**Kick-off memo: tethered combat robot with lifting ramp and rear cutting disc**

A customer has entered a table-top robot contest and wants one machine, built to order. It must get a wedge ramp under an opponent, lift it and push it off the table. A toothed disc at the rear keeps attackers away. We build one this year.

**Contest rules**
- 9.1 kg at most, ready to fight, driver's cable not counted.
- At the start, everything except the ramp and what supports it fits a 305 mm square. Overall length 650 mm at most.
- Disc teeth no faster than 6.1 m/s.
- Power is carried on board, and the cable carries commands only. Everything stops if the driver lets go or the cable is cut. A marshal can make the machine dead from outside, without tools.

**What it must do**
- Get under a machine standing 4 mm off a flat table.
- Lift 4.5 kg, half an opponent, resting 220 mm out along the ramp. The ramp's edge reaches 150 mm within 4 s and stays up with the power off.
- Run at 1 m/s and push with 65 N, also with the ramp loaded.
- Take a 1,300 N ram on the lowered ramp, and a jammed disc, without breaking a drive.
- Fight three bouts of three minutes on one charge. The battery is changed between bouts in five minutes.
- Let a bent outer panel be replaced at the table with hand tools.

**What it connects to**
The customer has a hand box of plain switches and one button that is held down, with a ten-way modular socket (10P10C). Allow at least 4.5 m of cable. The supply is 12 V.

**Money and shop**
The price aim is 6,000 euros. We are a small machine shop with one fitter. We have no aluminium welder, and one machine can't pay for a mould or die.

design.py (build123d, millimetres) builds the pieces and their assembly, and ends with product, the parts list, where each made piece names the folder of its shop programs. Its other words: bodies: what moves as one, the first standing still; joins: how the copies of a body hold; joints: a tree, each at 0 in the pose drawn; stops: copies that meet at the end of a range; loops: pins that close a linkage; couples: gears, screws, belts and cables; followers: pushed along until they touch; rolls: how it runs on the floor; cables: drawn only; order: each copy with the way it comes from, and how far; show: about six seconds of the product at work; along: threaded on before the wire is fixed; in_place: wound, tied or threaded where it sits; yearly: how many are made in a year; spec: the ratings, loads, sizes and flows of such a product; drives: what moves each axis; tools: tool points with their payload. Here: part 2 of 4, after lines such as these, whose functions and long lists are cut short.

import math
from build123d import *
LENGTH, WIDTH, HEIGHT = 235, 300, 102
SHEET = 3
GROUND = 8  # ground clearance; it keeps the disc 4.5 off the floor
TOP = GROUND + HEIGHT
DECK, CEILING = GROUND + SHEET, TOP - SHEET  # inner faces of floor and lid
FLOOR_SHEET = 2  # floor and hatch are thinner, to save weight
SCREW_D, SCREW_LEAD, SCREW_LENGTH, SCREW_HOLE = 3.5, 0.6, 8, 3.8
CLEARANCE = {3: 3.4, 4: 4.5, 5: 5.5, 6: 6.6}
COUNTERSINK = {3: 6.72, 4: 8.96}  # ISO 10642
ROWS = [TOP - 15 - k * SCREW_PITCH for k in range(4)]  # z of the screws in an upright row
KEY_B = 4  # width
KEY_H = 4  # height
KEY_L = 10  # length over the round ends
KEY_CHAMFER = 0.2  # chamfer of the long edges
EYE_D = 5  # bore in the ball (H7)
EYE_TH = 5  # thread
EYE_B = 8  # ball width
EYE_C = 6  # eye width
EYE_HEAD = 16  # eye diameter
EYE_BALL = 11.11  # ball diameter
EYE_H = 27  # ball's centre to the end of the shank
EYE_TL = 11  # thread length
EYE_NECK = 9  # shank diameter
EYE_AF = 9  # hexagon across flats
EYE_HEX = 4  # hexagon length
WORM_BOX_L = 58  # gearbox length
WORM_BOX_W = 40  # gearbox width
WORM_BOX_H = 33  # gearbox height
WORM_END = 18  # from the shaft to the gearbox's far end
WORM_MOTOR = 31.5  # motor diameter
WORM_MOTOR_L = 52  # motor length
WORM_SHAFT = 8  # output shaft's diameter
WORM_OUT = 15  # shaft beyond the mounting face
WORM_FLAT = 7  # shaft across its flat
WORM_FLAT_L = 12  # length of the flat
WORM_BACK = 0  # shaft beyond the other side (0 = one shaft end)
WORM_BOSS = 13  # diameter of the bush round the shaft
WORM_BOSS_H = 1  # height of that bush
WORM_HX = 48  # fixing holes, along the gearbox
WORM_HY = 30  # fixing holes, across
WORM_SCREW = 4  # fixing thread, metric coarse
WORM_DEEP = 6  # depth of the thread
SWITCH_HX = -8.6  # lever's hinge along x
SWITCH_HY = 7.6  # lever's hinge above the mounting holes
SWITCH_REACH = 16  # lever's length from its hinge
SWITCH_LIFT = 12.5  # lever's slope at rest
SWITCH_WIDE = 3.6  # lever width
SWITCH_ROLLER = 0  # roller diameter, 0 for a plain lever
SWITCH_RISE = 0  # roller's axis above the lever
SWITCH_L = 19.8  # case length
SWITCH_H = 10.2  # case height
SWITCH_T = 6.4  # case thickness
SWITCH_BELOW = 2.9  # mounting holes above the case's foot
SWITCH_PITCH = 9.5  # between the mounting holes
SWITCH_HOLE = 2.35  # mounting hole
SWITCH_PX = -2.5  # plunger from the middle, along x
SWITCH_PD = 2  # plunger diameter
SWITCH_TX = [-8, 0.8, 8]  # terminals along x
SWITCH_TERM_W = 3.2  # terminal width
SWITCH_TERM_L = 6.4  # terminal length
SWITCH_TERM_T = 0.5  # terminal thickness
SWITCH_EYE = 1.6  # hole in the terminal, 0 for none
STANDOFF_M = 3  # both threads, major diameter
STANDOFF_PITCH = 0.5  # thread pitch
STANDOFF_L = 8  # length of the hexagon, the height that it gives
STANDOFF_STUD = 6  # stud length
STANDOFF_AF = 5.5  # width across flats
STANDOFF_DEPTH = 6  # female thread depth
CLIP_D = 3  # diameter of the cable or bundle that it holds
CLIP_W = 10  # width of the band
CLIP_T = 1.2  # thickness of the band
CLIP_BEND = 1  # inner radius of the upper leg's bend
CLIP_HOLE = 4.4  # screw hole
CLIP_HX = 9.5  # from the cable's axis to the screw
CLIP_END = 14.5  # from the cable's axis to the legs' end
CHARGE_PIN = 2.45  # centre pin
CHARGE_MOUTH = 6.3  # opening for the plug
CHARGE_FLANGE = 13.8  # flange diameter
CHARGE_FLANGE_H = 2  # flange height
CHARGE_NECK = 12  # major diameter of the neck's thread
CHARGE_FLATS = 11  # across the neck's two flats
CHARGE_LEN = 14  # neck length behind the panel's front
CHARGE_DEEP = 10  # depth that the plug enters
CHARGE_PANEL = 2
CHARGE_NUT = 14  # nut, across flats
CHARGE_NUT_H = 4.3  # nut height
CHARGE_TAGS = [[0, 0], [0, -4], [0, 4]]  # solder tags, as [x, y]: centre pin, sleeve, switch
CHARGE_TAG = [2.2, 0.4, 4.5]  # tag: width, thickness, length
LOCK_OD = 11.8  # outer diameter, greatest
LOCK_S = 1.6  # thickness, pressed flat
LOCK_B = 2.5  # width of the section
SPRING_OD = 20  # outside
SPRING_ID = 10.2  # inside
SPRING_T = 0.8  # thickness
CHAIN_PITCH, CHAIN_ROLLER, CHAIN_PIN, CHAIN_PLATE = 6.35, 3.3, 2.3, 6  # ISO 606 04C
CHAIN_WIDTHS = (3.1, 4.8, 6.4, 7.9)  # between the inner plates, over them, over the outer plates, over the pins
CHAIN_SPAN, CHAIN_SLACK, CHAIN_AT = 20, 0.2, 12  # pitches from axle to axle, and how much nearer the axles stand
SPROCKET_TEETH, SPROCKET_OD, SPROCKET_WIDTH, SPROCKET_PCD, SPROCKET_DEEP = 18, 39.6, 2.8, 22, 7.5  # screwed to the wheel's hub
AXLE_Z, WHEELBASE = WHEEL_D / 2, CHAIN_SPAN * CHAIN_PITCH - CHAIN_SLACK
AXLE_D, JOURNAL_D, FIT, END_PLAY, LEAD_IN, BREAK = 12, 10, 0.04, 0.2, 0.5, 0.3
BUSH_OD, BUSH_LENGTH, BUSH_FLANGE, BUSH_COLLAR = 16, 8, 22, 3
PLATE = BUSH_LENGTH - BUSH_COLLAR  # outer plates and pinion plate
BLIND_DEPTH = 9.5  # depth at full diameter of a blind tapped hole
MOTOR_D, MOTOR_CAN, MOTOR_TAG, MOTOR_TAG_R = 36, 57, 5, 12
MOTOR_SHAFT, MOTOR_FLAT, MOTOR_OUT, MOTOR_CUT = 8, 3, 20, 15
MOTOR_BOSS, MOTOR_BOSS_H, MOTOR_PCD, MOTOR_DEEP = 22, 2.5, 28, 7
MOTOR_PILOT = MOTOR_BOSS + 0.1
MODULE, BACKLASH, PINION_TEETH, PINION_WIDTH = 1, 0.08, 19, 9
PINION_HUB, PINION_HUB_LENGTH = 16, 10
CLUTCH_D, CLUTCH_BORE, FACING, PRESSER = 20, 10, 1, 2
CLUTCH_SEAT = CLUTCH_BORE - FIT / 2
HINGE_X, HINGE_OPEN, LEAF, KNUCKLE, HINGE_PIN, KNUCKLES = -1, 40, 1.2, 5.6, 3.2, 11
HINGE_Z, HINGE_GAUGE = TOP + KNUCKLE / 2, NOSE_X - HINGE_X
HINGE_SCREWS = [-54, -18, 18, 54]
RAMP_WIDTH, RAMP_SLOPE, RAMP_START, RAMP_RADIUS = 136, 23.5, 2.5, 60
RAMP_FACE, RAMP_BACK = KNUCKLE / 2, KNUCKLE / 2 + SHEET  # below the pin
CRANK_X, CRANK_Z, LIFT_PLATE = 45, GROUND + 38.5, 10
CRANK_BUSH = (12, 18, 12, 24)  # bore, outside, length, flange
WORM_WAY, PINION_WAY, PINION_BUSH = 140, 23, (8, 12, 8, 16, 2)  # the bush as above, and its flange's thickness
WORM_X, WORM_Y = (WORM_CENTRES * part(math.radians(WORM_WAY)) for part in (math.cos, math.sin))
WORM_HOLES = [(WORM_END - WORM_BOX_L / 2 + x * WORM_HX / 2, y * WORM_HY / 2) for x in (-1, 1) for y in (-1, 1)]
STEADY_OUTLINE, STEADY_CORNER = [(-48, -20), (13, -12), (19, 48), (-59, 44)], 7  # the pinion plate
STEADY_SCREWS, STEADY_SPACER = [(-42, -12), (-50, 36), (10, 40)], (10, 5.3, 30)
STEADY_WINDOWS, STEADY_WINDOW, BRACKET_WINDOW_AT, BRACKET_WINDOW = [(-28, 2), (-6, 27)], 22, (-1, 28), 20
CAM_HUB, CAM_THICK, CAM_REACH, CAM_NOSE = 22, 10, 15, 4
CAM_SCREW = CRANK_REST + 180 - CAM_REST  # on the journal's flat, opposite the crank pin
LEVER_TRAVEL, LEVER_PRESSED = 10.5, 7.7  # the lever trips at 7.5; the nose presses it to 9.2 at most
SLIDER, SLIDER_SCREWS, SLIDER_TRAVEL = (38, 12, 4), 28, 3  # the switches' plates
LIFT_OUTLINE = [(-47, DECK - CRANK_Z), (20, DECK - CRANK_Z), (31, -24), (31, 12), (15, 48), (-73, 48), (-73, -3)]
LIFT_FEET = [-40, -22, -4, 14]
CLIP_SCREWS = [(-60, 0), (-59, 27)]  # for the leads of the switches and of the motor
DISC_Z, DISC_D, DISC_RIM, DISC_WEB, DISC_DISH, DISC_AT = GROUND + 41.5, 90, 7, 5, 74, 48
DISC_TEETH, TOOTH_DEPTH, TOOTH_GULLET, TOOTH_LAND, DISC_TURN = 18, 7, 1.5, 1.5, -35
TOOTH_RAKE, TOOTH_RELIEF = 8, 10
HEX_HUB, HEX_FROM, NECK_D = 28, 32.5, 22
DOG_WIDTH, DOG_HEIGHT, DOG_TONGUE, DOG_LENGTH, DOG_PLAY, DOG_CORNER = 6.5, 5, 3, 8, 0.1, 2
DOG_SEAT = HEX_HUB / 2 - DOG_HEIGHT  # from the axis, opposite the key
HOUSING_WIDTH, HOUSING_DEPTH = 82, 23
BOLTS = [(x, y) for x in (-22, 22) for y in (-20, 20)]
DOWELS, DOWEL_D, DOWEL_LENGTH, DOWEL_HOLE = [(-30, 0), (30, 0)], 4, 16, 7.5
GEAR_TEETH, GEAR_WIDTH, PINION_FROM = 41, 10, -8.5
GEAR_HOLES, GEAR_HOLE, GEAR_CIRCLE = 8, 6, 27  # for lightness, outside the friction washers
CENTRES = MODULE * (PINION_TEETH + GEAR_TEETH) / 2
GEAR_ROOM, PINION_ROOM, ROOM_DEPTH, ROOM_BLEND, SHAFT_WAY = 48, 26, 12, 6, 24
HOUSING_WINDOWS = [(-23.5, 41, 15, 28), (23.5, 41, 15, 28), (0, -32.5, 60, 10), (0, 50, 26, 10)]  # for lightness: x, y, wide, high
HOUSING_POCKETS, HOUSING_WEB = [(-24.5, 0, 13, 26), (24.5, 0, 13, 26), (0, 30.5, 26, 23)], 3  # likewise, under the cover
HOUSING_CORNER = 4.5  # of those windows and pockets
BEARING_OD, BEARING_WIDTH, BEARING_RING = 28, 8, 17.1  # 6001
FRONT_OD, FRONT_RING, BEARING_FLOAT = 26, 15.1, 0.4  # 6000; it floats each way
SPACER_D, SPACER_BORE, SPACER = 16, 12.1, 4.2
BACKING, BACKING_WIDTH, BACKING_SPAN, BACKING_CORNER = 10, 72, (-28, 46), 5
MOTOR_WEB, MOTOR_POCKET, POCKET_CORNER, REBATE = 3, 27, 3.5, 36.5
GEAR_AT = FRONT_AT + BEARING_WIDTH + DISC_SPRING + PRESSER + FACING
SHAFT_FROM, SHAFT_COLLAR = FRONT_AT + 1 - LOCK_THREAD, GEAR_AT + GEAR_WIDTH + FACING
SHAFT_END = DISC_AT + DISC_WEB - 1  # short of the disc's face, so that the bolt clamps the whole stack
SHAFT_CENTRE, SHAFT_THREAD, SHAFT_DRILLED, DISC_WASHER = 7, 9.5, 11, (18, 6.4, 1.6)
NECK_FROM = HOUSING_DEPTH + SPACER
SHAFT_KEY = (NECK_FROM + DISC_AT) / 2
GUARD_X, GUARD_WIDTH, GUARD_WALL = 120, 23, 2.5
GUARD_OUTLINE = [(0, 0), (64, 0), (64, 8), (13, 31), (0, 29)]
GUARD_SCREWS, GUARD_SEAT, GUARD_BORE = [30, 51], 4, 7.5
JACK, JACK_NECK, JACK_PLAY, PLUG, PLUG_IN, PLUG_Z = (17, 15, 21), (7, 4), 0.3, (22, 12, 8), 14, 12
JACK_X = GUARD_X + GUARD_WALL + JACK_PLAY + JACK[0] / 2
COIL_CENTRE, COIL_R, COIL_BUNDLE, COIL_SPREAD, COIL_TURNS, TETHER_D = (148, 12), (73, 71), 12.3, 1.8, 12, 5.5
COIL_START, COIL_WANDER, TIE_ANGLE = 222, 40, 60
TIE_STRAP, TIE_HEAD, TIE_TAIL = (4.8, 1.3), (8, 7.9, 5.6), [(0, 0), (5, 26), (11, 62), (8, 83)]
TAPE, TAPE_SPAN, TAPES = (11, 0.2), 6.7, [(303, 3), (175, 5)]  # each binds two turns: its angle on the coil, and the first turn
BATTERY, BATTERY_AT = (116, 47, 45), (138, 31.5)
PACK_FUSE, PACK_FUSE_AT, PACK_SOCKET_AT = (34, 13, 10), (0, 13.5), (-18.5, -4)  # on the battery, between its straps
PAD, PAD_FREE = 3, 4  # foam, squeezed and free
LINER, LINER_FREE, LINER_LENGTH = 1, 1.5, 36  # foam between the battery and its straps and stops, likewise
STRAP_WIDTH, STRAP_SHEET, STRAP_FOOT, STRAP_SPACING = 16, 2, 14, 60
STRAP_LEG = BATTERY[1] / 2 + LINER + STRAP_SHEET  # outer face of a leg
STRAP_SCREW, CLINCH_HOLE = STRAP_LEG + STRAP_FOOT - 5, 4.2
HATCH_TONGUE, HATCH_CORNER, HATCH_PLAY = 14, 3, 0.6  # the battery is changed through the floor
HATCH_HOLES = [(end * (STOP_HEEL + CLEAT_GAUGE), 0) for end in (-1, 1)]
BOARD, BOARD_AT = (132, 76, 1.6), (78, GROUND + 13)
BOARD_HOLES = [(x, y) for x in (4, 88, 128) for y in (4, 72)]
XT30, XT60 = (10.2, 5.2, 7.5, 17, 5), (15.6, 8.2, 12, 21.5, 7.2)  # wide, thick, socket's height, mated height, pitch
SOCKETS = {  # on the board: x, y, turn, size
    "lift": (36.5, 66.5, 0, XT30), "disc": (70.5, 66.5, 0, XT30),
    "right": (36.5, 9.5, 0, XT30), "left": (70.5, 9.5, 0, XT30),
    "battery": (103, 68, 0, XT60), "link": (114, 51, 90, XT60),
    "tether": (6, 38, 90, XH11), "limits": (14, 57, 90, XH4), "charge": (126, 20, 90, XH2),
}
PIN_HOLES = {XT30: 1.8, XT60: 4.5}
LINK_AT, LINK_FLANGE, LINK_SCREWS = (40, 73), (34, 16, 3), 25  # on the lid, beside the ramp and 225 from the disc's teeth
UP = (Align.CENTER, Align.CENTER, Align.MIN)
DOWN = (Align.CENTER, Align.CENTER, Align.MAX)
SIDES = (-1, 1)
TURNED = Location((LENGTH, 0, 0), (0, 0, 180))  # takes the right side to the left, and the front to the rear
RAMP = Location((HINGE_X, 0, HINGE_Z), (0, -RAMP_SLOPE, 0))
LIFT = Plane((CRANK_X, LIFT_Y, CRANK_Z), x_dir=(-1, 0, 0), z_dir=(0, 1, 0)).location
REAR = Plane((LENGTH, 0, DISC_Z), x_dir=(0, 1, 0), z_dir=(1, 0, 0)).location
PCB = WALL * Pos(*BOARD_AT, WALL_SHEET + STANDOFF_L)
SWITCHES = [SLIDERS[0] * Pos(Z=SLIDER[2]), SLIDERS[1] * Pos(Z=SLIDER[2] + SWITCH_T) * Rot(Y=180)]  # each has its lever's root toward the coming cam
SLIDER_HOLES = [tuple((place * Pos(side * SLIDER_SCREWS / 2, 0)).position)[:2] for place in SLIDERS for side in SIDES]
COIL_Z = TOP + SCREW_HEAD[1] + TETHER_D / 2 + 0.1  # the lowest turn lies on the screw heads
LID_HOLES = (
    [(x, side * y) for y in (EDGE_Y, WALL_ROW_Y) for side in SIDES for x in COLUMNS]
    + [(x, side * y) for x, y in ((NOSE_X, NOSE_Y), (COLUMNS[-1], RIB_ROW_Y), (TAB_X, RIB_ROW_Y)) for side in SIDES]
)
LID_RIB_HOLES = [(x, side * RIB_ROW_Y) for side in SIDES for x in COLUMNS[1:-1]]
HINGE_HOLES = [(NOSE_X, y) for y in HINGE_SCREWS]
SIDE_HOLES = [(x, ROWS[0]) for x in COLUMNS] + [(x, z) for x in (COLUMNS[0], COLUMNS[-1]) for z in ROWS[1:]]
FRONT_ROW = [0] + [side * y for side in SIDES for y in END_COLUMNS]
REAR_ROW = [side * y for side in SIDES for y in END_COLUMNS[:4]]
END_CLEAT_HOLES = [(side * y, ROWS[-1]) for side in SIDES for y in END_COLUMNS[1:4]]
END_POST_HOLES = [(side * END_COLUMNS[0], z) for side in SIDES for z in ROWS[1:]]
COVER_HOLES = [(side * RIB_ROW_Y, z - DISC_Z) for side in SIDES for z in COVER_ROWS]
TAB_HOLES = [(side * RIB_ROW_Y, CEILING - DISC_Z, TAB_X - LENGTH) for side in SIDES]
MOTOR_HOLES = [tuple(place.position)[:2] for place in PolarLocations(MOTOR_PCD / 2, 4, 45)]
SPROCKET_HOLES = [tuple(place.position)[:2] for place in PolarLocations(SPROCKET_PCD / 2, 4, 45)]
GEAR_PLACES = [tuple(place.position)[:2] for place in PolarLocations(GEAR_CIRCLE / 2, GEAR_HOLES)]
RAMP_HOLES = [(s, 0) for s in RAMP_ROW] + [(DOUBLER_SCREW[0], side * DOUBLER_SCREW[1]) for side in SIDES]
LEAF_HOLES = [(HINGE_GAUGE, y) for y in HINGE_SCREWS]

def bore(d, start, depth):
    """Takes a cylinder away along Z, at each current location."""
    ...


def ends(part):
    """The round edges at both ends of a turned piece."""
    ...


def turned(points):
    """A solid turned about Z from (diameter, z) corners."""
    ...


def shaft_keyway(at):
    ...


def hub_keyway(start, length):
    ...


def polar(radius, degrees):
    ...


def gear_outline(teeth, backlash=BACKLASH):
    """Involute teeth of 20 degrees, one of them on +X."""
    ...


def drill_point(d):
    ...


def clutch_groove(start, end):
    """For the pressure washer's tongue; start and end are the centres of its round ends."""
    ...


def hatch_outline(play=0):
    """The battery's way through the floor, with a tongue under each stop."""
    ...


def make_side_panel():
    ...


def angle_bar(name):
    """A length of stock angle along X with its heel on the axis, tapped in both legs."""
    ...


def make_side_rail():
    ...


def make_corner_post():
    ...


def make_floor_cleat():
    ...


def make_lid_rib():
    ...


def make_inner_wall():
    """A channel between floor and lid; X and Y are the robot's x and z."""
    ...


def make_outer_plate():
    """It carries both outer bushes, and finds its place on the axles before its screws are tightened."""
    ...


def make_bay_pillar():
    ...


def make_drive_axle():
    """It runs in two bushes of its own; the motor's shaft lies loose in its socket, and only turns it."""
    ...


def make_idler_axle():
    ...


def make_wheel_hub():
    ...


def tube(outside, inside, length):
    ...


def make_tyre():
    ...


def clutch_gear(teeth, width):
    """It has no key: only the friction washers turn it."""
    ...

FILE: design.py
def make_lift_pinion():
    return clutch_gear(PINION_TEETH, PINION_WIDTH)


def make_pinion_plate():
    """It carries the outer bushes of crank and clutch shaft, and finds its place on their journals before its screws are tightened."""
    with BuildPart() as plate:
        with BuildSketch() as outline:
            Polygon(*STEADY_OUTLINE, align=None)
            fillet(outline.vertices(), STEADY_CORNER)
        extrude(amount=PLATE)
        for centre, seat in (((0, 0), BUSH_OD), ((WORM_X, WORM_Y), PINION_BUSH[1])):
            with Locations(Location(centre, (180, 0, 0))):
                CounterSinkHole(seat / 2, seat / 2 + LEAD_IN, counter_sink_angle=90)
        with Locations(STEADY_SCREWS):
            Hole(CLEARANCE[5] / 2)
        with Locations(STEADY_WINDOWS):
            Hole(STEADY_WINDOW / 2)
    return plate.part


def make_switch_plate():
    """Its slots take up the scatter of a switch's operating point: on the bench, with the crank at the end of its travel,
    it is slid toward the cam until the switch just opens."""
    with BuildPart() as plate:
        with BuildSketch():
            RectangleRounded(*SLIDER[:2], 2)
            with GridLocations(SLIDER_SCREWS, 0, 2, 1):
                SlotCenterToCenter(SLIDER_TRAVEL, CLEARANCE[3], rotation=90, mode=Mode.SUBTRACT)
        extrude(amount=SLIDER[2])
        with GridLocations(SWITCH_PITCH, 0, 2, 1):
            Hole(2 / 2)
    return plate.part


def cam_outline():
    """A collar with its nose on +X."""
    hub, nose = CAM_HUB / 2, Vector(CAM_REACH - CAM_NOSE, 0)
    flank = math.degrees(math.acos((hub - CAM_NOSE) / nose.length))
    with BuildSketch() as outline:
        Circle(hub)
        with Locations(nose):
            Circle(CAM_NOSE)
        Polygon(polar(hub, -flank), nose + polar(CAM_NOSE, -flank), nose + polar(CAM_NOSE, flank), polar(hub, flank), (0, 0), align=None)
    return outline.sketch


def make_limit_cam():
    """It keeps the crank gear in its bush. The journal's flat clocks it; the push rod's front end is set from outside,
    until the lower switch opens as the rib lands on the outrigger."""
    with BuildPart() as cam:
        extrude(cam_outline(), amount=CAM_THICK)
        with Locations((0, 0, CAM_THICK)):
            CounterSinkHole(CRANK_BUSH[0] / 2, CRANK_BUSH[0] / 2 + BREAK, counter_sink_angle=90)
        with Locations(Location((0, 0, CAM_THICK / 2), CAM_SCREW) * Rot(Y=90)):
            bore(4, 0, CAM_HUB)
    return cam.part


def make_lift_bracket():
    with BuildPart() as bracket:
        with BuildSketch():
            Polygon(*LIFT_OUTLINE, align=None)
        extrude(amount=LIFT_PLATE)
        with Locations((0, 0, LIFT_PLATE)):
            CounterSinkHole(CRANK_BUSH[1] / 2, CRANK_BUSH[1] / 2 + LEAD_IN, counter_sink_angle=90)
        with Locations((WORM_X, WORM_Y, LIFT_PLATE)):
            Hole(PINION_WAY / 2)
            with Locations(WORM_HOLES):
                CounterSinkHole(CLEARANCE[4] / 2, COUNTERSINK[4] / 2, counter_sink_angle=90)
        with Locations(BRACKET_WINDOW_AT):
            Hole(BRACKET_WINDOW / 2)
        with Locations(STEADY_SCREWS):
            Hole(5 / 2)
        with Locations(CLIP_SCREWS):
            Hole(4 / 2)
        with Locations(SLIDER_HOLES):
            Hole(3 / 2)
        with Locations([Location((x, DECK - CRANK_Z, LIFT_PLATE / 2), (-90, 0, 0)) for x in LIFT_FEET]):
            bore(3, 0, BLIND_DEPTH)
    return bracket.part


# ---------------------------------------------------------------- disc
def housing_outline(top):
    with BuildSketch() as outline:
        with Locations((0, (GROUND + top) / 2 - DISC_Z)):
            Rectangle(HOUSING_WIDTH, top - GROUND)
    return outline.sketch


def gear_room():
    """Two round rooms that run into each other through blends."""
    big, small = GEAR_ROOM / 2 + ROOM_BLEND, PINION_ROOM / 2 + ROOM_BLEND
    y = (big**2 - small**2 + CENTRES**2) / (2 * CENTRES)
    blends = [(side * math.sqrt(big**2 - y**2), y) for side in SIDES]
    with BuildSketch() as room:
        Polygon((0, 0), blends[1], (0, CENTRES), blends[0], align=None)
        with Locations(blends):
            Circle(ROOM_BLEND, mode=Mode.SUBTRACT)
        Circle(GEAR_ROOM / 2)
        with Locations((0, CENTRES)):
            Circle(PINION_ROOM / 2)
    return room.sketch


def housing_windows(sizes):
    with BuildSketch() as windows:
        for x, y, wide, high in sizes:
            with Locations((x, y)):
                RectangleRounded(wide, high, HOUSING_CORNER)
    return windows.sketch


def make_gear_housing():
    with BuildPart() as housing:
        extrude(housing_outline(CEILING), amount=HOUSING_DEPTH)
        extrude(gear_room(), amount=ROOM_DEPTH, mode=Mode.SUBTRACT)
        Hole(SHAFT_WAY / 2)
        bore(BEARING_OD, HOUSING_DEPTH - BEARING_WIDTH, BEARING_WIDTH)
        chamfer(housing.edges().group_by(Axis.Z)[-1].filter_by(GeomType.CIRCLE), LEAD_IN)
        extrude(housing_windows(HOUSING_WINDOWS), amount=HOUSING_DEPTH, mode=Mode.SUBTRACT)
        with BuildSketch(Plane.XY.offset(ROOM_DEPTH + HOUSING_WEB)):
            add(housing_windows(HOUSING_POCKETS))
        extrude(amount=HOUSING_DEPTH, mode=Mode.SUBTRACT)
        with Locations(BOLTS):
            Hole(CLEARANCE[6] / 2)
        with Locations([Location(point, (180, 0, 0)) for point in DOWELS]):
            CounterSinkHole(DOWEL_D / 2, DOWEL_D / 2 + BREAK, DOWEL_HOLE, counter_sink_angle=90)
        with Locations(COVER_HOLES):
            bore(SCREW_D, HOUSING_DEPTH - BLIND_DEPTH, BLIND_DEPTH)
        with Locations([Location(point, (90, 0, 0)) for point in TAB_HOLES]):
            bore(SCREW_D, 0, BLIND_DEPTH)
    return housing.part


def make_housing_cover():
    with BuildPart() as cover:
        extrude(housing_outline(TOP), amount=SHEET)
        Hole(SHAFT_WAY / 2)
        with Locations(BOLTS):
            Hole(CLEARANCE[6] / 2)
        with Locations(COVER_HOLES):
            Hole(SCREW_HOLE / 2)
    return cover.part


def backing_outline():
    with BuildSketch() as outline:
        with Locations((0, sum(BACKING_SPAN) / 2)):
            RectangleRounded(BACKING_WIDTH, BACKING_SPAN[1] - BACKING_SPAN[0], BACKING_CORNER)
    return outline.sketch


def motor_pocket():
    with BuildSketch() as pocket:
        with Locations((0, CENTRES)):
            RectangleRounded(MOTOR_POCKET, MOTOR_POCKET, POCKET_CORNER)
    return pocket.sketch


def make_backing_plate():
    """Inside the rear panel: it carries the disc motor and the front bearing."""
    seat = BEARING_WIDTH + 2 * BEARING_FLOAT
    with BuildPart() as plate:
        extrude(backing_outline(), amount=BACKING)
        Hole(SHAFT_WAY / 2)
        bore(FRONT_OD, BACKING - seat, seat)
        chamfer(plate.edges().group_by(Axis.Z)[-1].filter_by(GeomType.CIRCLE).sort_by(SortBy.RADIUS)[-1], LEAD_IN)
        with BuildSketch(Plane.XY.offset(MOTOR_WEB)):  # room for the motor's screws and for the rear rail
            add(motor_pocket())
            with Locations((0, REBATE)):
                Rectangle(2 * BACKING_WIDTH, BACKING_WIDTH, align=(Align.CENTER, Align.MIN))
        extrude(amount=BACKING, mode=Mode.SUBTRACT)
        with Locations(Location((0, CENTRES), (180, 0, 0))):
            CounterSinkHole(MOTOR_PILOT / 2, MOTOR_PILOT / 2 + BREAK, counter_sink_angle=90)
            with Locations(MOTOR_HOLES):
                Hole(CLEARANCE[3] / 2)
        with Locations(BOLTS):
            Hole(6 / 2)
        with Locations([(x, y, BACKING) for x, y in DOWELS]):
            CounterSinkHole(DOWEL_D / 2, DOWEL_D / 2 + BREAK, DOWEL_HOLE, counter_sink_angle=90)
    return plate.part


def shaft_profile():
    """(diameter, z) from the outer end over the seats of disc, hub and rear bearing to the clutch's collar."""
    slip, shoulder = AXLE_D - FIT, HOUSING_DEPTH - BEARING_WIDTH
    return [(slip - 2 * LEAD_IN, SHAFT_END), (slip, SHAFT_END - LEAD_IN), (slip, HOUSING_DEPTH + 1), (AXLE_D, HOUSING_DEPTH),
            (AXLE_D, shoulder), (SPACER_D, shoulder), (SPACER_D, shoulder - 1), (CLUTCH_D, shoulder - 1)]


def shaft_tail():
    """(diameter, z) from the inner end over the thread and the seats of front bearing and gear to that collar."""
    return [(CLUTCH_SEAT - 2 * LEAD_IN, SHAFT_FROM), (CLUTCH_SEAT, SHAFT_FROM + LEAD_IN), (CLUTCH_SEAT, SHAFT_COLLAR), (CLUTCH_D, SHAFT_COLLAR)]


def make_disc_shaft():
    with BuildPart() as shaft:
        add(turned([(0, SHAFT_END), *shaft_profile(), *shaft_tail()[::-1], (0, SHAFT_FROM)]))
        with Locations((0, 0, SHAFT_END)):  # tapped M6 for the disc's bolt
            CounterSinkHole(6 / 2, SHAFT_CENTRE / 2, SHAFT_THREAD, counter_sink_angle=60)
            add(turned([(0, 0), (5, 0), (5, -SHAFT_DRILLED), (0, -SHAFT_DRILLED - drill_point(5))]), mode=Mode.SUBTRACT)
        add(shaft_keyway(SHAFT_KEY), mode=Mode.SUBTRACT)
        add(clutch_groove(SHAFT_FROM - LEAD_IN, GEAR_AT), mode=Mode.SUBTRACT)
    return shaft.part


def make_spacer():
    return tube(SPACER_D, SPACER_BORE, SPACER)


def make_disc_gear():
    with BuildPart() as gear:
        add(clutch_gear(GEAR_TEETH, GEAR_WIDTH))
        with Locations(GEAR_PLACES):
            bore(GEAR_HOLE, 0, GEAR_WIDTH)
    return gear.part


def make_disc_pinion():
    with BuildPart() as pinion:
        with BuildSketch(Plane.XY.offset(PINION_HUB_LENGTH)):
            add(gear_outline(PINION_TEETH))
        extrude(amount=PINION_WIDTH)
        Cylinder(PINION_HUB / 2, PINION_HUB_LENGTH, align=UP)
        chamfer(pinion.edges().group_by(Axis.Z)[0], BREAK)
        with Locations(Location((0, 0, PINION_HUB_LENGTH / 2), (0, 90, 0))):
            bore(4, 0, PINION_HUB)
        with Locations(Location((0, 0, 0), (180, 0, 0))):
            CounterSinkHole(MOTOR_SHAFT / 2, MOTOR_SHAFT / 2 + BREAK, counter_sink_angle=90)
    return pinion.part


def dog_slot():
    """The drive dog's slot, which is open toward the disc."""
    with BuildSketch() as slot:
        with Locations((0, DISC_AT)):
            RectangleRounded(DOG_WIDTH, 2 * (DOG_LENGTH + DOG_CORNER), DOG_CORNER)
    return slot.sketch


def make_disc_hub():
    with BuildPart() as hub:
        with BuildSketch(Plane.XY.offset(HEX_FROM)):
            RegularPolygon(HEX_HUB / 2, 6, major_radius=False, rotation=30)
        extrude(amount=DISC_AT - HEX_FROM)
        with Locations((0, 0, NECK_FROM)):
            Cylinder(NECK_D / 2, HEX_FROM - NECK_FROM, align=UP)
        Hole(AXLE_D / 2, depth=DISC_AT)
        chamfer(hub.edges().group_by(Axis.Z)[0], LEAD_IN)
        hub_keyway(NECK_FROM, DISC_AT - NECK_FROM)
        with BuildSketch(Plane.YZ.offset(-DOG_SEAT)):
            add(dog_slot())
        extrude(amount=-DOG_HEIGHT, mode=Mode.SUBTRACT)
    return hub.part


def dog_outline():
    """From the side: the body lies in the hub, the lower tongue in the disc."""
    with BuildSketch() as outline:
        Rectangle(DOG_LENGTH, DOG_HEIGHT, align=(Align.MAX, Align.MIN))
        Rectangle(DISC_WEB, DOG_TONGUE, align=Align.MIN)
    return outline.sketch


def make_drive_dog():
    with BuildPart() as dog:
        extrude(dog_outline(), amount=DOG_WIDTH - DOG_PLAY)
    return dog.part


def disc_outline(bore_d=AXLE_D, stock=0):
    """Hooked teeth with a ground face, a relieved land and a round gullet; the bore has a notch for the dog."""
    tip = DISC_D / 2
    edge, ahead = Vector(tip, 0), polar(stock, -90 - TOOTH_RAKE)
    tooth = [edge + ahead - polar(TOOTH_DEPTH + 1, -TOOTH_RAKE), edge + ahead, edge + polar(TOOTH_LAND, 90 + TOOTH_RELIEF)]
    with BuildSketch() as outline:
        Polygon(*[point.rotate(Axis.Z, 360 * k / DISC_TEETH) for k in range(DISC_TEETH) for point in tooth], align=None)
        fillet([v for v in outline.vertices() if math.hypot(v.X, v.Y) < tip - 1], TOOTH_GULLET)
        Circle(bore_d / 2, mode=Mode.SUBTRACT)
        Rectangle(DOG_SEAT + DOG_TONGUE + DOG_PLAY, DOG_WIDTH + DOG_PLAY, align=(Align.MAX, Align.CENTER), mode=Mode.SUBTRACT)
    return outline.sketch


def make_disc():
    flare = (DISC_RIM - DISC_WEB) / 2
    with BuildPart() as disc:
        with BuildSketch(Plane.XY.offset(-flare)):
            add(disc_outline())
        extrude(amount=DISC_RIM)
        for face, way in ((0, -1), (DISC_WEB, 1)):  # both faces are relieved, so that only the tips rub
            add(turned([(0, face), (DISC_DISH, face), (DISC_D - 1, face + way * flare), (0, face + way * flare)]), mode=Mode.SUBTRACT)
    return disc.part


# ---------------------------------------------------------------- electrics
def make_jack_guard():
    room = [size + 2 * JACK_PLAY for size in JACK[:2]]
    with BuildPart() as guard:
        with BuildSketch(Plane.XZ):
            Polygon(*GUARD_OUTLINE, align=None)
        extrude(amount=GUARD_WIDTH / 2, both=True)
        with Locations((JACK_X - GUARD_X, 0, 0)):
            Box(*room, JACK[2] + 0.1, align=UP, mode=Mode.SUBTRACT)
        Box(4 * GUARD_WALL, PLUG[1] + 0.6, PLUG_Z + PLUG[2] / 2 + 3, align=UP, mode=Mode.SUBTRACT)
        with Locations([(x, 0) for x in GUARD_SCREWS]):
            Hole(CLEARANCE[3] / 2)
            bore(GUARD_BORE, GUARD_SEAT, HEIGHT)
    return guard.part


def make_battery_strap():
    top, t, r = PAD + BATTERY[2] + LINER + STRAP_SHEET, STRAP_SHEET, STRAP_SHEET
    toe, inner = STRAP_LEG + STRAP_FOOT, STRAP_LEG - STRAP_SHEET
    corners = [(toe, 0, 0), (toe, t, 0), (STRAP_LEG, t, r), (STRAP_LEG, top, r + t), (inner, top - t, r), (inner, 0, r + t)]
    with BuildPart() as strap:
        with BuildSketch(Plane.XZ) as section:
            right, left = [(x, z) for x, z, _ in corners], [(-x, z) for x, z, _ in corners]
            Polygon(*right[:4], *left[3::-1], *left[:3:-1], *right[4:], align=None)
            for x, z, radius in corners[2:]:
                fillet([v for v in section.sketch_local.vertices() if math.dist((abs(v.X), v.Y), (x, z)) < 0.01], radius)
        extrude(amount=STRAP_WIDTH / 2, both=True)
        with Locations([(side * STRAP_SCREW, 0) for side in SIDES]):
            bore(CLINCH_HOLE, 0, t)
    return strap.part


def make_battery_stop():
    return angle_bar("battery stop")


def make_battery_hatch():
    with BuildPart() as hatch:
        extrude(hatch_outline(HATCH_PLAY), amount=FLOOR_SHEET)
        with Locations([Location(point, (180, 0, 0)) for point in HATCH_HOLES]):
            CounterSinkHole(CLEARANCE[3] / 2, COUNTERSINK[3] / 2, counter_sink_angle=90)
    return hatch.part


def make_battery_pad():
    with BuildPart() as pad:  # drawn free: on the hatch, it presses the battery up against the straps
        Box(BATTERY[0] - 6, BATTERY[1] - 7, PAD_FREE, align=UP)
    return pad.part


def make_battery_liner():
    with BuildPart() as liner:  # drawn free
        Box(LINER_LENGTH, STRAP_WIDTH, LINER_FREE, align=UP)
    return liner.part


def make_relay_board():
    with BuildPart() as board:
        Box(*BOARD, align=Align.MIN)
        with Locations(BOARD_HOLES):
            Hole(3.2 / 2)
        for x, y, turn, size in SOCKETS.values():
            if size in PIN_HOLES:
                with Locations(Location((x, y), turn)), GridLocations(size[4], 0, 2, 1):
                    Hole(PIN_HOLES[size] / 2)
    return board.part


# ---------------------------------------------------------------- bought: catalogue units
def make_key_key():
    with BuildPart() as key:
        with BuildSketch():
            SlotOverall(KEY_L, KEY_B)
        extrude(amount=KEY_H)
        chamfer(key.faces().sort_by(Axis.Z)[0].edges() + key.faces().sort_by(Axis.Z)[-1].edges(), KEY_CHAMFER)
    return key.part


def make_eye_body():
    with BuildPart() as body:
        with Locations(Location((0, 0, 0), (90, 0, 0))):
            Cylinder(EYE_HEAD / 2, EYE_C)
        fillet(body.edges().filter_by(GeomType.CIRCLE), EYE_C * 0.15)
        with Locations((0, 0, -EYE_H)):
            Cylinder(EYE_NECK / 2, EYE_H - EYE_BALL / 4 - EYE_HEAD / 4, align=(Align.CENTER, Align.CENTER, Align.MIN))
        with BuildSketch(Plane.XY.offset(-EYE_H)):
            RegularPolygon(EYE_AF / 2, 6, major_radius=False)
        extrude(amount=EYE_HEX)
        with Locations((0, 0, -EYE_H)):
            Cylinder(EYE_TH / 2, EYE_TL, align=(Align.CENTER, Align.CENTER, Align.MIN), mode=Mode.SUBTRACT)  # tapped
        with Locations(Location((0, EYE_C / 2, 0), (90, 0, 0)), Location((0, -EYE_C / 2, 0), (90, 0, 0))):
            Cylinder(EYE_BALL * 0.35 + EYE_HEAD * 0.15, EYE_C * 0.1, mode=Mode.SUBTRACT)  # the race lies a little below the eye's faces
        Sphere(EYE_BALL / 2 + 0.03, mode=Mode.SUBTRACT)
    return body.part


def make_eye_ball():
    with BuildPart() as ball:
        Sphere(EYE_BALL / 2)
        Box(EYE_BALL, EYE_B, EYE_BALL, mode=Mode.INTERSECT)
        with Locations(Location((0, 0, 0), (90, 0, 0))):
            Cylinder(EYE_D / 2, EYE_B, mode=Mode.SUBTRACT)
    return ball.part


def make_worm_gearbox():
    mid = WORM_END - WORM_BOX_L / 2
    with BuildPart() as gearbox:
        with Locations((mid, 0, -WORM_BOX_H / 2)):
            Box(WORM_BOX_L, WORM_BOX_W, WORM_BOX_H)
        fillet(gearbox.edges().filter_by(Axis.Z), 3)
        with BuildSketch(Plane.XY.offset(-2)):
            with Locations((mid, 0)):
                RectangleRounded(WORM_BOX_L, WORM_BOX_W, 3)
                RectangleRounded(WORM_BOX_L - 0.8, WORM_BOX_W - 0.8, 2.6, mode=Mode.SUBTRACT)
        extrude(amount=-0.4, mode=Mode.SUBTRACT)  # the joint under the cover plate
        with Locations((0, 0, WORM_BOSS_H / 2)):
            Cylinder(WORM_BOSS / 2, WORM_BOSS_H)
        with Locations((0, 0, -WORM_BOX_H / 2)):
            Cylinder(WORM_SHAFT / 2 + 0.05, 2 * WORM_BOX_H, mode=Mode.SUBTRACT)
        with Locations(*[(mid + x * WORM_HX / 2, y * WORM_HY / 2, -WORM_DEEP / 2) for x in (-1, 1) for y in (-1, 1)]):
            Cylinder(WORM_SCREW / 2, WORM_DEEP, mode=Mode.SUBTRACT)
    return gearbox.part


def make_worm_motor():
    back = WORM_END - WORM_BOX_L - WORM_MOTOR_L
    with BuildPart() as motor:
        with Locations(Location((back + WORM_MOTOR_L / 2, 0, -WORM_BOX_H / 2), (0, 90, 0))):
            Cylinder(WORM_MOTOR / 2, WORM_MOTOR_L)
        fillet(motor.faces().sort_by(Axis.X)[0].edges(), 1.5)
        with Locations(Location((back - 1.2, 0, -WORM_BOX_H / 2), (0, 90, 0))):
            Cylinder(WORM_MOTOR * 0.2, 2.4)  # the rear bearing
    return motor.part


def make_worm_tags():
    back = WORM_END - WORM_BOX_L - WORM_MOTOR_L
    with BuildPart() as tags:
        with Locations((back - 4, WORM_MOTOR * 0.33, -WORM_BOX_H / 2), (back - 4, -WORM_MOTOR * 0.33, -WORM_BOX_H / 2)):
            Box(8, 0.5, 2.8)
            Cylinder(0.6, 3, rotation=(90, 0, 0), mode=Mode.SUBTRACT)
    return tags.part


def make_worm_shaft():
    with BuildPart() as shaft:
        with Locations((0, 0, (WORM_OUT - WORM_BOX_H - WORM_BACK) / 2)):
            Cylinder(WORM_SHAFT / 2, WORM_OUT + WORM_BOX_H + WORM_BACK)
        chamfer(shaft.edges().filter_by(GeomType.CIRCLE), 0.4)
        with Locations((WORM_FLAT, 0, WORM_OUT - WORM_FLAT_L / 2)):
            Box(WORM_SHAFT, WORM_SHAFT, WORM_FLAT_L, mode=Mode.SUBTRACT)
        if WORM_BACK:
            with Locations((WORM_FLAT, 0, WORM_FLAT_L / 2 - WORM_BOX_H - WORM_BACK)):
                Box(WORM_SHAFT, WORM_SHAFT, WORM_FLAT_L, mode=Mode.SUBTRACT)
    return shaft.part

def make_switch_case():
    top = SWITCH_H - SWITCH_BELOW
    with BuildPart() as case:
        with Locations((0, top - SWITCH_H / 2, SWITCH_T / 2)):
            Box(SWITCH_L, SWITCH_H, SWITCH_T)
        chamfer(case.edges().filter_by(Axis.Z), 0.4)
        with Locations((-SWITCH_PITCH / 2, 0, SWITCH_T / 2), (SWITCH_PITCH / 2, 0, SWITCH_T / 2)):
            Cylinder(SWITCH_HOLE / 2, SWITCH_T, mode=Mode.SUBTRACT)
        with Locations((SWITCH_PX, top - 1.4, SWITCH_T / 2)):
            Box(SWITCH_PD + 0.9, 2.8, SWITCH_PD + 0.1, mode=Mode.SUBTRACT)  # the plunger's guide
        with Locations((SWITCH_HX, SWITCH_HY, SWITCH_T / 2)):
            Cylinder(0.65, SWITCH_WIDE + 0.2, mode=Mode.SUBTRACT)  # groove for the lever's hinge
        with BuildSketch(Plane.XY.offset(SWITCH_T - 1.2)):
            with Locations((0, top - SWITCH_H / 2)):
                Rectangle(SWITCH_L, SWITCH_H)
                Rectangle(SWITCH_L - 0.4, SWITCH_H - 0.4, mode=Mode.SUBTRACT)
        extrude(amount=0.15, mode=Mode.SUBTRACT)  # joint of case and cover
    return case.part


def make_switch_lever():
    under = (SWITCH_PX - SWITCH_HX) * math.tan(math.radians(SWITCH_LIFT)) + SWITCH_HY  # the lever's height over the plunger
    foot = SWITCH_H - SWITCH_BELOW - 1
    with BuildPart() as lever:
        with Locations(Location((SWITCH_HX, SWITCH_HY, SWITCH_T / 2), (0, 0, SWITCH_LIFT))):
            Cylinder(0.6, SWITCH_WIDE)  # rolled end, the hinge
            with Locations((SWITCH_REACH / 2, 0, 0)):
                Box(SWITCH_REACH, 0.3, SWITCH_WIDE)
            if SWITCH_ROLLER:
                with Locations((SWITCH_REACH, SWITCH_RISE / 2 + 0.3, SWITCH_WIDE / 2 - 0.15), (SWITCH_REACH, SWITCH_RISE / 2 + 0.3, 0.15 - SWITCH_WIDE / 2)):
                    Box(2, SWITCH_RISE + 0.9, 0.3)  # ears
                with Locations((SWITCH_REACH, SWITCH_RISE, 0)):
                    Cylinder(SWITCH_ROLLER / 2, SWITCH_WIDE - 0.6)
                    Cylinder(0.6, SWITCH_WIDE + 0.4)
        with Locations(Location((SWITCH_PX, (under - 0.1 + foot) / 2, SWITCH_T / 2), (90, 0, 0))):
            Cylinder(SWITCH_PD / 2, under - 0.1 - foot)  # the plunger, which follows the lever
    return lever.part


def make_switch_terminals():
    with BuildPart() as tabs:
        with Locations(*[(x, -SWITCH_BELOW - SWITCH_TERM_L / 2, SWITCH_T / 2) for x in SWITCH_TX]):
            Box(SWITCH_TERM_T, SWITCH_TERM_L, SWITCH_TERM_W)
        if SWITCH_EYE:
            with Locations(*[Location((x, -SWITCH_BELOW - SWITCH_TERM_L + 2.2, SWITCH_T / 2), (0, 90, 0)) for x in SWITCH_TX]):
                Cylinder(SWITCH_EYE / 2, 2, mode=Mode.SUBTRACT)
    return tabs.part


def make_standoff_standoff():
    up, down = (Align.CENTER, Align.CENTER, Align.MIN), (Align.CENTER, Align.CENTER, Align.MAX)
    with BuildPart() as standoff:
        Cylinder(0.59 * STANDOFF_AF, STANDOFF_L, align=up)
        chamfer(standoff.edges().filter_by(GeomType.CIRCLE), 0.08 * STANDOFF_AF)  # turned ends, which cut the hexagon's corners
        with BuildSketch():
            RegularPolygon(STANDOFF_AF / 2, 6, major_radius=False, rotation=30)
        extrude(amount=STANDOFF_L, mode=Mode.INTERSECT)
        with Locations((0, 0, STANDOFF_L)):
            Cylinder(STANDOFF_M / 2, STANDOFF_DEPTH, align=down, mode=Mode.SUBTRACT)  # female thread, at its major diameter
        Cylinder(STANDOFF_M / 2 - 0.65 * STANDOFF_PITCH, 1.5 * STANDOFF_PITCH, align=down)  # undercut
        with Locations((0, 0, -1.5 * STANDOFF_PITCH)):
            Cylinder(STANDOFF_M / 2, STANDOFF_STUD - 1.5 * STANDOFF_PITCH, align=down)  # stud
        chamfer(standoff.edges().group_by(Axis.Z)[0], 0.6 * STANDOFF_PITCH)
    return standoff.part


def make_clip_band():
    r, b = CLIP_D / 2 + CLIP_T / 2, CLIP_BEND + CLIP_T / 2  # to the middle of the band: the loop, the upper leg's bend
    zl, zu = r + CLIP_T / 2, 1.5 * CLIP_T + 0.2
    fall = math.asin((zl - zu - b) / (r + b))
    xb = (r + b) * math.cos(fall)
    deg = math.degrees(fall)
    with BuildPart() as band:
        with BuildLine(Plane.XZ) as path:
            Line((CLIP_END, CLIP_T / 2), (0, CLIP_T / 2))
            CenterArc((0, zl), r, -90, -270 - deg)
            CenterArc((xb, zu + b), b, 180 - deg, 90 + deg)
            Line((xb, zu), (CLIP_END, zu))
        with BuildSketch(Plane(origin=(CLIP_END, 0, CLIP_T / 2), x_dir=(0, 1, 0), z_dir=(-1, 0, 0))):
            Rectangle(CLIP_W, CLIP_T)
        sweep(path=path.line)
        with Locations((CLIP_HX, 0)):
            Cylinder(CLIP_HOLE / 2, 10, mode=Mode.SUBTRACT)
        fillet(band.edges().filter_by(Axis.Z).group_by(Axis.X)[-1], 0.4 * CLIP_W)  # the legs' rounded ends
    return band.part


def make_charge_body():
    with BuildPart() as body:
        Cylinder(CHARGE_NECK / 2, CHARGE_LEN, align=DOWN)
        Box(CHARGE_NECK, CHARGE_FLATS, 2 * CHARGE_LEN, mode=Mode.INTERSECT)  # two flats keep it from turning
        Cylinder(CHARGE_FLANGE / 2, CHARGE_FLANGE_H, align=UP)
        chamfer(body.edges().group_by(Axis.Z)[-1], 0.5)
        with Locations((0, 0, CHARGE_FLANGE_H)):
            Cylinder(CHARGE_MOUTH / 2, CHARGE_DEEP, align=DOWN, mode=Mode.SUBTRACT)
    return body.part


def make_charge_metal():
    wide, thick, long = CHARGE_TAG
    with BuildPart() as metal:
        with Locations((0, 0, CHARGE_FLANGE_H - CHARGE_DEEP)):
            Cylinder(CHARGE_PIN / 2, CHARGE_DEEP - 1, align=UP)
        fillet(metal.edges().group_by(Axis.Z)[-1], 0.3 * CHARGE_PIN)
        for x, y in CHARGE_TAGS:
            with Locations((x, y, -CHARGE_LEN - long / 2)):
                Box(wide, thick, long)
            with Locations(Location((x, y, -CHARGE_LEN - 0.65 * long), (90, 0, 0))):
                Cylinder(0.28 * wide, 2, mode=Mode.SUBTRACT)  # wire eye
    return metal.part


def make_charge_nut():
    with BuildPart() as nut:
        with BuildSketch(Plane.XY.offset(-CHARGE_PANEL)):
            RegularPolygon(CHARGE_NUT / 2, 6, major_radius=False, rotation=30)
            Circle(CHARGE_NECK / 2 + 0.02, mode=Mode.SUBTRACT)
        extrude(amount=-CHARGE_NUT_H)
    return nut.part


def make_lock_washer():
    with BuildPart() as washer:
        Cylinder(LOCK_OD / 2, LOCK_S, align=UP)
        Cylinder(LOCK_OD / 2 - LOCK_B, 3 * LOCK_S, mode=Mode.SUBTRACT)
        with Locations(Location((LOCK_OD / 2, 0, LOCK_S / 2), (30, 0, 0))):  # the slanting split
            Box(LOCK_OD / 2, 0.12 * LOCK_B + 0.1, 4 * LOCK_S, mode=Mode.SUBTRACT)
    return washer.part


def disc_spring(height):
    """As it is fitted; its outer edge stands on z = 0."""
    return turned([(SPRING_OD, 0), (SPRING_OD, SPRING_T), (SPRING_ID, height), (SPRING_ID, height - SPRING_T)])


# ---------------------------------------------------------------- bought: fasteners
def threaded_shank(d, length):
    return [(0, -length), (0.76 * d, -length), (d, 0.12 * d - length), (d, 0)]


def hexagon_socket(across, top, depth):
    with BuildPart() as socket:
        with BuildSketch(Plane.XY.offset(top)):
            RegularPolygon(across / 2, 6, major_radius=False)
        extrude(amount=-depth)
    return socket.part


def button_screw(d, length, head, high, key):
    with BuildPart() as screw:
        with BuildSketch(Plane.XZ):
            with BuildLine():
                shank = Polyline((0.65 * key, high), (0, high), *[(x / 2, z) for x, z in threaded_shank(d, length)],
                                 (head / 2, 0), (head / 2, 0.15 * high))
                RadiusArc(shank @ 1, shank @ 0, -0.62 * head)
            make_face()
        revolve(axis=Axis.Z)
        add(hexagon_socket(key, high, 0.65 * high), mode=Mode.SUBTRACT)
    return screw.part


def recessed_screw(d, length, head, high, rim, crown):
    """A domed head with a cross recess; rim is the height of its upright edge, crown the width of its top."""
    with BuildPart() as screw:
        with BuildSketch(Plane.XZ):
            with BuildLine():
                shank = Polyline((crown / 2, high), (0, high), *[(x / 2, z) for x, z in threaded_shank(d, length)], (head / 2, 0), (head / 2, rim))
                RadiusArc(shank @ 1, shank @ 0, -0.5 * head)
            make_face()
        revolve(axis=Axis.Z)
        with BuildSketch(Plane.XZ, Plane.YZ):
            Polygon((-0.5 * d, high), (-0.15 * d, 0.3 * high), (0.15 * d, 0.3 * high), (0.5 * d, high), align=None)
        extrude(amount=0.1 * d, both=True, mode=Mode.SUBTRACT)
    return screw.part


def cap_screw(d, length, head, key):
    with BuildPart() as screw:
        add(turned([*threaded_shank(d, length), (head, 0), (head, 0.9 * d), (head - 0.2 * d, d), (0, d)]))
        add(hexagon_socket(key, d, 0.55 * d), mode=Mode.SUBTRACT)
    return screw.part


def countersunk_screw(d, length, key):
    with BuildPart() as screw:
        add(turned([*threaded_shank(d, length)[:3], (d, (d - COUNTERSINK[d]) / 2), (COUNTERSINK[d], 0), (0, 0)]))
        add(hexagon_socket(key, 0, 0.44 * d), mode=Mode.SUBTRACT)
    return screw.part


def flush_screw(d, length, head):
    """A countersunk head with a cross recess."""
    with BuildPart() as screw:
        add(turned([*threaded_shank(d, length)[:3], (d, (d - head) / 2), (head, 0), (0, 0)]))
        with BuildSketch(Plane.XZ, Plane.YZ):
            Polygon((-0.5 * d, 0), (-0.15 * d, -0.4 * d), (0.15 * d, -0.4 * d), (0.5 * d, 0), align=None)
        extrude(amount=0.1 * d, both=True, mode=Mode.SUBTRACT)
    return screw.part


def set_screw(d, length):
    with BuildPart() as screw:
        add(turned([*threaded_shank(d, length), (0, 0)]))
        add(hexagon_socket(d / 2, 0, d / 2), mode=Mode.SUBTRACT)
    return screw.part


def hexagon(across, high):
    edge = 0.08 * across
    with BuildPart() as block:
        with BuildSketch():
            RegularPolygon(across / 2, 6, major_radius=False)
        extrude(amount=high)
        add(turned([(0, 0), (across - 0.05, 0), (1.2 * across, edge), (1.2 * across, high - edge), (across - 0.05, high), (0, high)]),
            mode=Mode.INTERSECT)
    return block.part


def hexagon_bolt(d, length, across, high):
    with BuildPart() as bolt:
        add(hexagon(across, high))
        add(turned([*threaded_shank(d, length), (0, 0)]))
    return bolt.part


def nut(d, across, high, collar=0):
    with BuildPart() as body:
        add(hexagon(across, high))
        if collar:
            add(turned([(0, high), (0.94 * across, high), (0.8 * across, high + collar), (0, high + collar)]))
        Hole(d / 2)
    return body.part


def make_clinch_nut():
    return turned([(3, -0.9), (CLINCH_HOLE, -0.9), (CLINCH_HOLE, 0), (6.3, 0), (6.3, 1.5), (3, 1.5)])


def make_dowel():
    with BuildPart() as dowel:
        Cylinder(DOWEL_D / 2, DOWEL_LENGTH, align=UP)
        chamfer(ends(dowel), 0.4)
    return dowel.part


# ---------------------------------------------------------------- bought: bearings, chain, hinge
def flanged_bush(inside, outside, length, flange, collar=BUSH_COLLAR):
    with BuildPart() as bush:
        Cylinder(flange / 2, collar, align=UP)
        Cylinder(outside / 2, length - collar, align=DOWN)
        Hole(inside / 2)
        chamfer(ends(bush), 0.4)
    return bush.part


def bearing_outer_ring(outside, inner_ring):
    with BuildPart() as ring:
        add(tube(outside, inner_ring + 0.2, BEARING_WIDTH))
        for start in (0, BEARING_WIDTH - 0.3):  # the seals lie below the faces
            bore(outside - 5, start, 0.3)
    return ring.part


def make_sprocket():
    radius = CHAIN_PITCH / 2 / math.sin(math.pi / SPROCKET_TEETH)
    seat = CHAIN_ROLLER / 2 + 0.05
    with BuildPart() as sprocket:
        with BuildSketch():
            Circle(SPROCKET_OD / 2)
            with PolarLocations(radius, SPROCKET_TEETH):
                Circle(seat, mode=Mode.SUBTRACT)
                Polygon((0, 0), polar(seat, -120), (2, -3.2), (2, 3.2), polar(seat, 120), align=None, mode=Mode.SUBTRACT)
        extrude(amount=SPROCKET_WIDTH)
        Hole(AXLE_D / 2)
        with Locations(SPROCKET_HOLES):
            Hole(3.2 / 2)
    return sprocket.part


def make_chain():
    radius, half = CHAIN_PITCH / 2 / math.sin(math.pi / SPROCKET_TEETH), SPROCKET_TEETH // 2
    pins = [Vector(k * WHEELBASE / CHAIN_SPAN, radius) for k in range(CHAIN_SPAN)]
    pins += [Vector(WHEELBASE, 0) + polar(radius, 90 - 180 * k / half) for k in range(half)]
    pins += [Vector(WHEELBASE, 0) - pin for pin in pins]
    links = [Location((p + q) / 2, math.degrees(math.atan2(q.Y - p.Y, q.X - p.X))) for p, q in zip(pins, pins[1:] + pins[:1])]
    with BuildPart() as chain:
        for k in (0, 1):  # inner and outer plates
            with BuildSketch(Plane.XY.offset(CHAIN_WIDTHS[k] / 2)):
                with Locations(links[k::2]):
                    SlotCenterToCenter(CHAIN_PITCH, CHAIN_PLATE - 0.8 * k)
            extrude(amount=(CHAIN_WIDTHS[k + 1] - CHAIN_WIDTHS[k]) / 2)
        with Locations(pins):
            Cylinder(CHAIN_ROLLER / 2, CHAIN_WIDTHS[0] / 2, align=UP)
            Cylinder(CHAIN_PIN / 2, CHAIN_WIDTHS[3] / 2, align=UP)
        mirror(about=Plane.XY)
    return chain.part


def hinge_leaf(side, hole):
    """One leaf of the piano hinge, about the pin: side 1 lies on the lid, -1 on the ramp."""
    roll = RAMP_WIDTH / KNUCKLES
    with BuildPart() as leaf:
        with Locations((side * HINGE_OPEN / 4, 0, -KNUCKLE / 2)):
            Box(HINGE_OPEN / 2, RAMP_WIDTH, LEAF, align=UP)
        Cylinder(KNUCKLE / 2, RAMP_WIDTH, rotation=(90, 0, 0))
        with Locations([(0, (k + 0.5) * roll - RAMP_WIDTH / 2) for k in range(side > 0, KNUCKLES, 2)]):
            Box(KNUCKLE + 1, roll + 0.2, 2 * KNUCKLE, mode=Mode.SUBTRACT)
        with Locations([(side * HINGE_GAUGE, y) for y in HINGE_SCREWS]):
            Hole(hole / 2)
        if side > 0:
            Cylinder(HINGE_PIN / 2, RAMP_WIDTH + 1, rotation=(90, 0, 0))
        else:
            Cylinder(HINGE_PIN / 2 + 0.03, RAMP_WIDTH, rotation=(90, 0, 0), mode=Mode.SUBTRACT)
    return leaf.part


# ---------------------------------------------------------------- bought: motors and electrics
def planetary_motor(gearbox):
    end = -gearbox - MOTOR_CAN
    with BuildPart() as motor:
        Cylinder(MOTOR_D / 2, gearbox, align=DOWN)
        chamfer(ends(motor), 0.4)
        with Locations((0, 0, end)):
            Cylinder(MOTOR_D / 2 - 0.1, MOTOR_CAN, align=UP)
            fillet(motor.edges().group_by(Axis.Z)[0], 1)
            Cylinder(6, 2, align=DOWN)
            with Locations([(side * MOTOR_TAG_R, 0) for side in SIDES]):
                Box(0.5, 4, MOTOR_TAG, align=DOWN)
        Cylinder(MOTOR_BOSS / 2, MOTOR_BOSS_H, align=UP)
        with Locations(MOTOR_HOLES):
            bore(3, -MOTOR_DEEP, MOTOR_DEEP)
        bore(MOTOR_SHAFT + 0.1, -MOTOR_DEEP, MOTOR_OUT)
    return motor.part


def make_motor_shaft():
    with BuildPart() as shaft:
        with Locations((0, 0, -MOTOR_DEEP)):
            Cylinder(MOTOR_SHAFT / 2, MOTOR_OUT + MOTOR_DEEP, align=UP)
        chamfer(ends(shaft), 0.4)
        with Locations((MOTOR_FLAT + MOTOR_SHAFT / 2, 0, MOTOR_OUT)):
            Box(MOTOR_SHAFT, MOTOR_SHAFT, MOTOR_CUT, align=DOWN, mode=Mode.SUBTRACT)
    return shaft.part


def make_battery():
    with BuildPart() as pack:
        with BuildSketch():
            RectangleRounded(*BATTERY[:2], BATTERY[1] / 4 - 0.5)
        extrude(amount=BATTERY[2])
        fillet(pack.edges().filter_by(Axis.Z, reverse=True), 1.5)
    return pack.part


def make_battery_fuse():
    with BuildPart() as holder:
        Box(*PACK_FUSE, align=UP)
        fillet(holder.edges().filter_by(Axis.X).group_by(Axis.Z)[-1], 2)
    return holder.part


def socket(size):
    wide, thick, high, _, _ = size
    with BuildPart() as shell:
        with BuildSketch() as outline:
            Rectangle(wide, thick)
            chamfer(outline.vertices().group_by(Axis.X)[0], 0.8)  # the key
        extrude(amount=high)
        with Locations((0, 0, 2)):
            Box(wide - 1.6, thick - 1.6, high, align=UP, mode=Mode.SUBTRACT)
    return shell.part


def plug(size, loop=False):
    wide, thick, high, mated, pitch = size
    with BuildPart() as body:
        with Locations((0, 0, 2)):
            Box(wide - 1.6, thick - 1.6, high - 2, align=UP)
        with BuildSketch(Plane.XY.offset(high)) as outline:
            Rectangle(wide, thick)
            chamfer(outline.vertices().group_by(Axis.X)[0], 0.8)
        extrude(amount=mated - high)
        if loop:  # the link's bridge, which is also its pull
            with BuildSketch(Plane.XY.offset(mated)):
                with Locations((pitch / 2, 0)):
                    Circle(2)
            revolve(axis=Axis((0, 0, mated), (0, -1, 0)), revolution_arc=180)
    return body.part


def make_link_socket():
    with BuildPart() as shell:
        with BuildSketch():
            RectangleRounded(*LINK_FLANGE[:2], 3)
        extrude(amount=LINK_FLANGE[2])
        with Locations((0, 0, LINK_FLANGE[2])):
            Box(*XT60[:3], align=DOWN)
            Box(XT60[0] - 1.6, XT60[1] - 1.6, XT60[2] - 2, align=DOWN, mode=Mode.SUBTRACT)
        with Locations([(side * LINK_SCREWS / 2, 0) for side in SIDES]):
            Hole(3.2 / 2)
    return shell.part


def make_tether_jack():
    with BuildPart() as jack:
        Box(*JACK, align=UP)
        Cylinder(JACK_NECK[0] / 2, JACK_NECK[1], align=DOWN)
        with Locations((-JACK[0] / 2, 0, PLUG_Z)):
            Box(2 * PLUG_IN, *PLUG[1:], mode=Mode.SUBTRACT)
    return jack.part


def make_tether_plug():
    with BuildPart() as body:
        Box(*PLUG, align=(Align.MAX, Align.CENTER, Align.CENTER))
        with BuildSketch(Plane.XZ):  # the latch
            with Locations((-PLUG_IN - 0.5, PLUG[2] / 2)):
                Polygon((0, 0), (0, 1), (-6, 2.6), (-6, 1.8), (-1, 0.4), (-1, 0), align=None)
        extrude(amount=1.6, both=True)
    return body.part


def bundle(angle):
    """Half width and half height of the coil's section, which is flatter at front and rear."""
    spread = COIL_SPREAD * math.cos(math.radians(2 * angle))
    return COIL_BUNDLE + spread, COIL_BUNDLE - spread


def coil_place(angle, out=0, up=0):
    """A place in the coil's section: X points outward and Y along the turns."""
    a = math.radians(angle)
    middle = (COIL_CENTRE[0] + COIL_R[0] * math.cos(a), COIL_CENTRE[1] + COIL_R[1] * math.sin(a), COIL_Z + bundle(angle)[1])
    return Location(middle, (0, 0, angle)) * Pos(out, 0, up)


def coil_point(angle):
    """The tether, which works once round the section while it is wound up; the whole bundle twists to and fro."""
    wander = COIL_WANDER * math.sin(math.radians(angle - COIL_START))
    (wide, high), twist = bundle(angle), math.radians(200 + (angle - COIL_START) / COIL_TURNS + wander)
    return coil_place(angle, wide * math.cos(twist), high * math.sin(twist)).position


def make_cable_tie():
    (wide, high), (width, thick) = bundle(TIE_ANGLE), TIE_STRAP
    grip = TETHER_D / 2
    head = (0.6 * (wide + grip), 0.8 * (high + grip) + thick)
    with BuildPart() as tie:
        with BuildSketch(Plane.XZ):
            Ellipse(wide + grip + thick, high + grip + thick)
            with Locations(head):
                Rectangle(TIE_HEAD[0], TIE_HEAD[2], align=(Align.CENTER, Align.MIN))
                Rectangle(TIE_HEAD[0], TIE_HEAD[2])
            Ellipse(wide + grip, high + grip, mode=Mode.SUBTRACT)
            with BuildLine():
                edges = [Spline([(head[0] + x + shift, head[1] + z) for x, z in TIE_TAIL]) for shift in (0, thick)]
                Line(edges[0] @ 0, edges[1] @ 0)
                Line(edges[0] @ 1, edges[1] @ 1)
            make_face()
        extrude(amount=width / 2, both=True)
    return tie.part


def make_tape():
    with BuildPart() as tape:
        with BuildSketch():
            SlotCenterToCenter(TAPE_SPAN, TETHER_D + 0.4 + 2 * TAPE[1])
            SlotCenterToCenter(TAPE_SPAN, TETHER_D + 0.4, mode=Mode.SUBTRACT)
        extrude(amount=TAPE[0] / 2, both=True)
    return tape.part


def taped(angle, turn):
    a, b = (coil_point(angle + 360 * k) for k in (turn, turn + 1))
    return Plane((a + b) / 2, b - a, polar(1, angle + 90)).location


# ---------------------------------------------------------------- where the screws sit, in the order of assembly
def facing(points, plane):
    return [plane.location * Pos(*point) for point in points]


LID_FACE = Plane.XY.offset(TOP)
FRONT_FACE, REAR_FACE = Plane((0, 0, 0), (0, -1, 0), (-1, 0, 0)), Plane.YZ.offset(LENGTH)
SIDE_PLACES = facing(SIDE_HOLES, Plane.XZ.offset(WIDTH / 2))
SIDE_SCREWS = {"left": SIDE_PLACES, "right": [TURNED * place for place in SIDE_PLACES]}
PANEL_SCREWS = {
    "cover": [REAR * Pos(x, y, HOUSING_DEPTH + SHEET) for x, y in COVER_HOLES],
    "rear cleats": facing(END_CLEAT_HOLES, REAR_FACE),
    "front cleats": facing(END_CLEAT_HOLES, FRONT_FACE),
    "rear": facing(END_POST_HOLES + [(y, ROWS[0]) for y in REAR_ROW], REAR_FACE),
    "front": facing(END_POST_HOLES + [(y, ROWS[0]) for y in FRONT_ROW], FRONT_FACE),
    "lid ribs": facing(LID_RIB_HOLES, LID_FACE),
    "lid": facing(LID_HOLES, LID_FACE),
    "ramp": [RAMP * Pos(-s, y, -RAMP_FACE) for s, y in RAMP_HOLES],
    "hinge": facing(HINGE_HOLES, LID_FACE.offset(LEAF)),
}
LEAF_SCREWS = [RAMP * Pos(-s, y, LEAF - RAMP_FACE) for s, y in LEAF_HOLES]
RADIAL = Rot(Y=90)  # a set screw that points to the axis from +X


def on_board(name):
    x, y, turn, _ = SOCKETS[name]
    return PCB * Location((x, y, BOARD[2]), turn)


PIVOT = Pos(SWITCH_HX, SWITCH_HY, SWITCH_T / 2)
LEVERS = [LIFT * place * PIVOT * Rot(Z=-pressed) for place, pressed in zip(SWITCHES, (LEVER_PRESSED, 0))]

if __name__ == "__main__":
    side_panel, side_rail, post, cleat, lid_rib = make_side_panel(), make_side_rail(), make_corner_post(), make_floor_cleat(), make_lid_rib()
    wall, outer_plate, pillar, sprocket, chain = make_inner_wall(), make_outer_plate(), make_bay_pillar(), make_sprocket(), make_chain()
    bush = flanged_bush(JOURNAL_D, BUSH_OD, BUSH_LENGTH, BUSH_FLANGE)
    stop, clinch_nut, clip = make_battery_stop(), make_clinch_nut(), make_clip_band()
    drive_axle, idler_axle, hub, tyre = make_drive_axle(), make_idler_axle(), make_wheel_hub(), make_tyre()
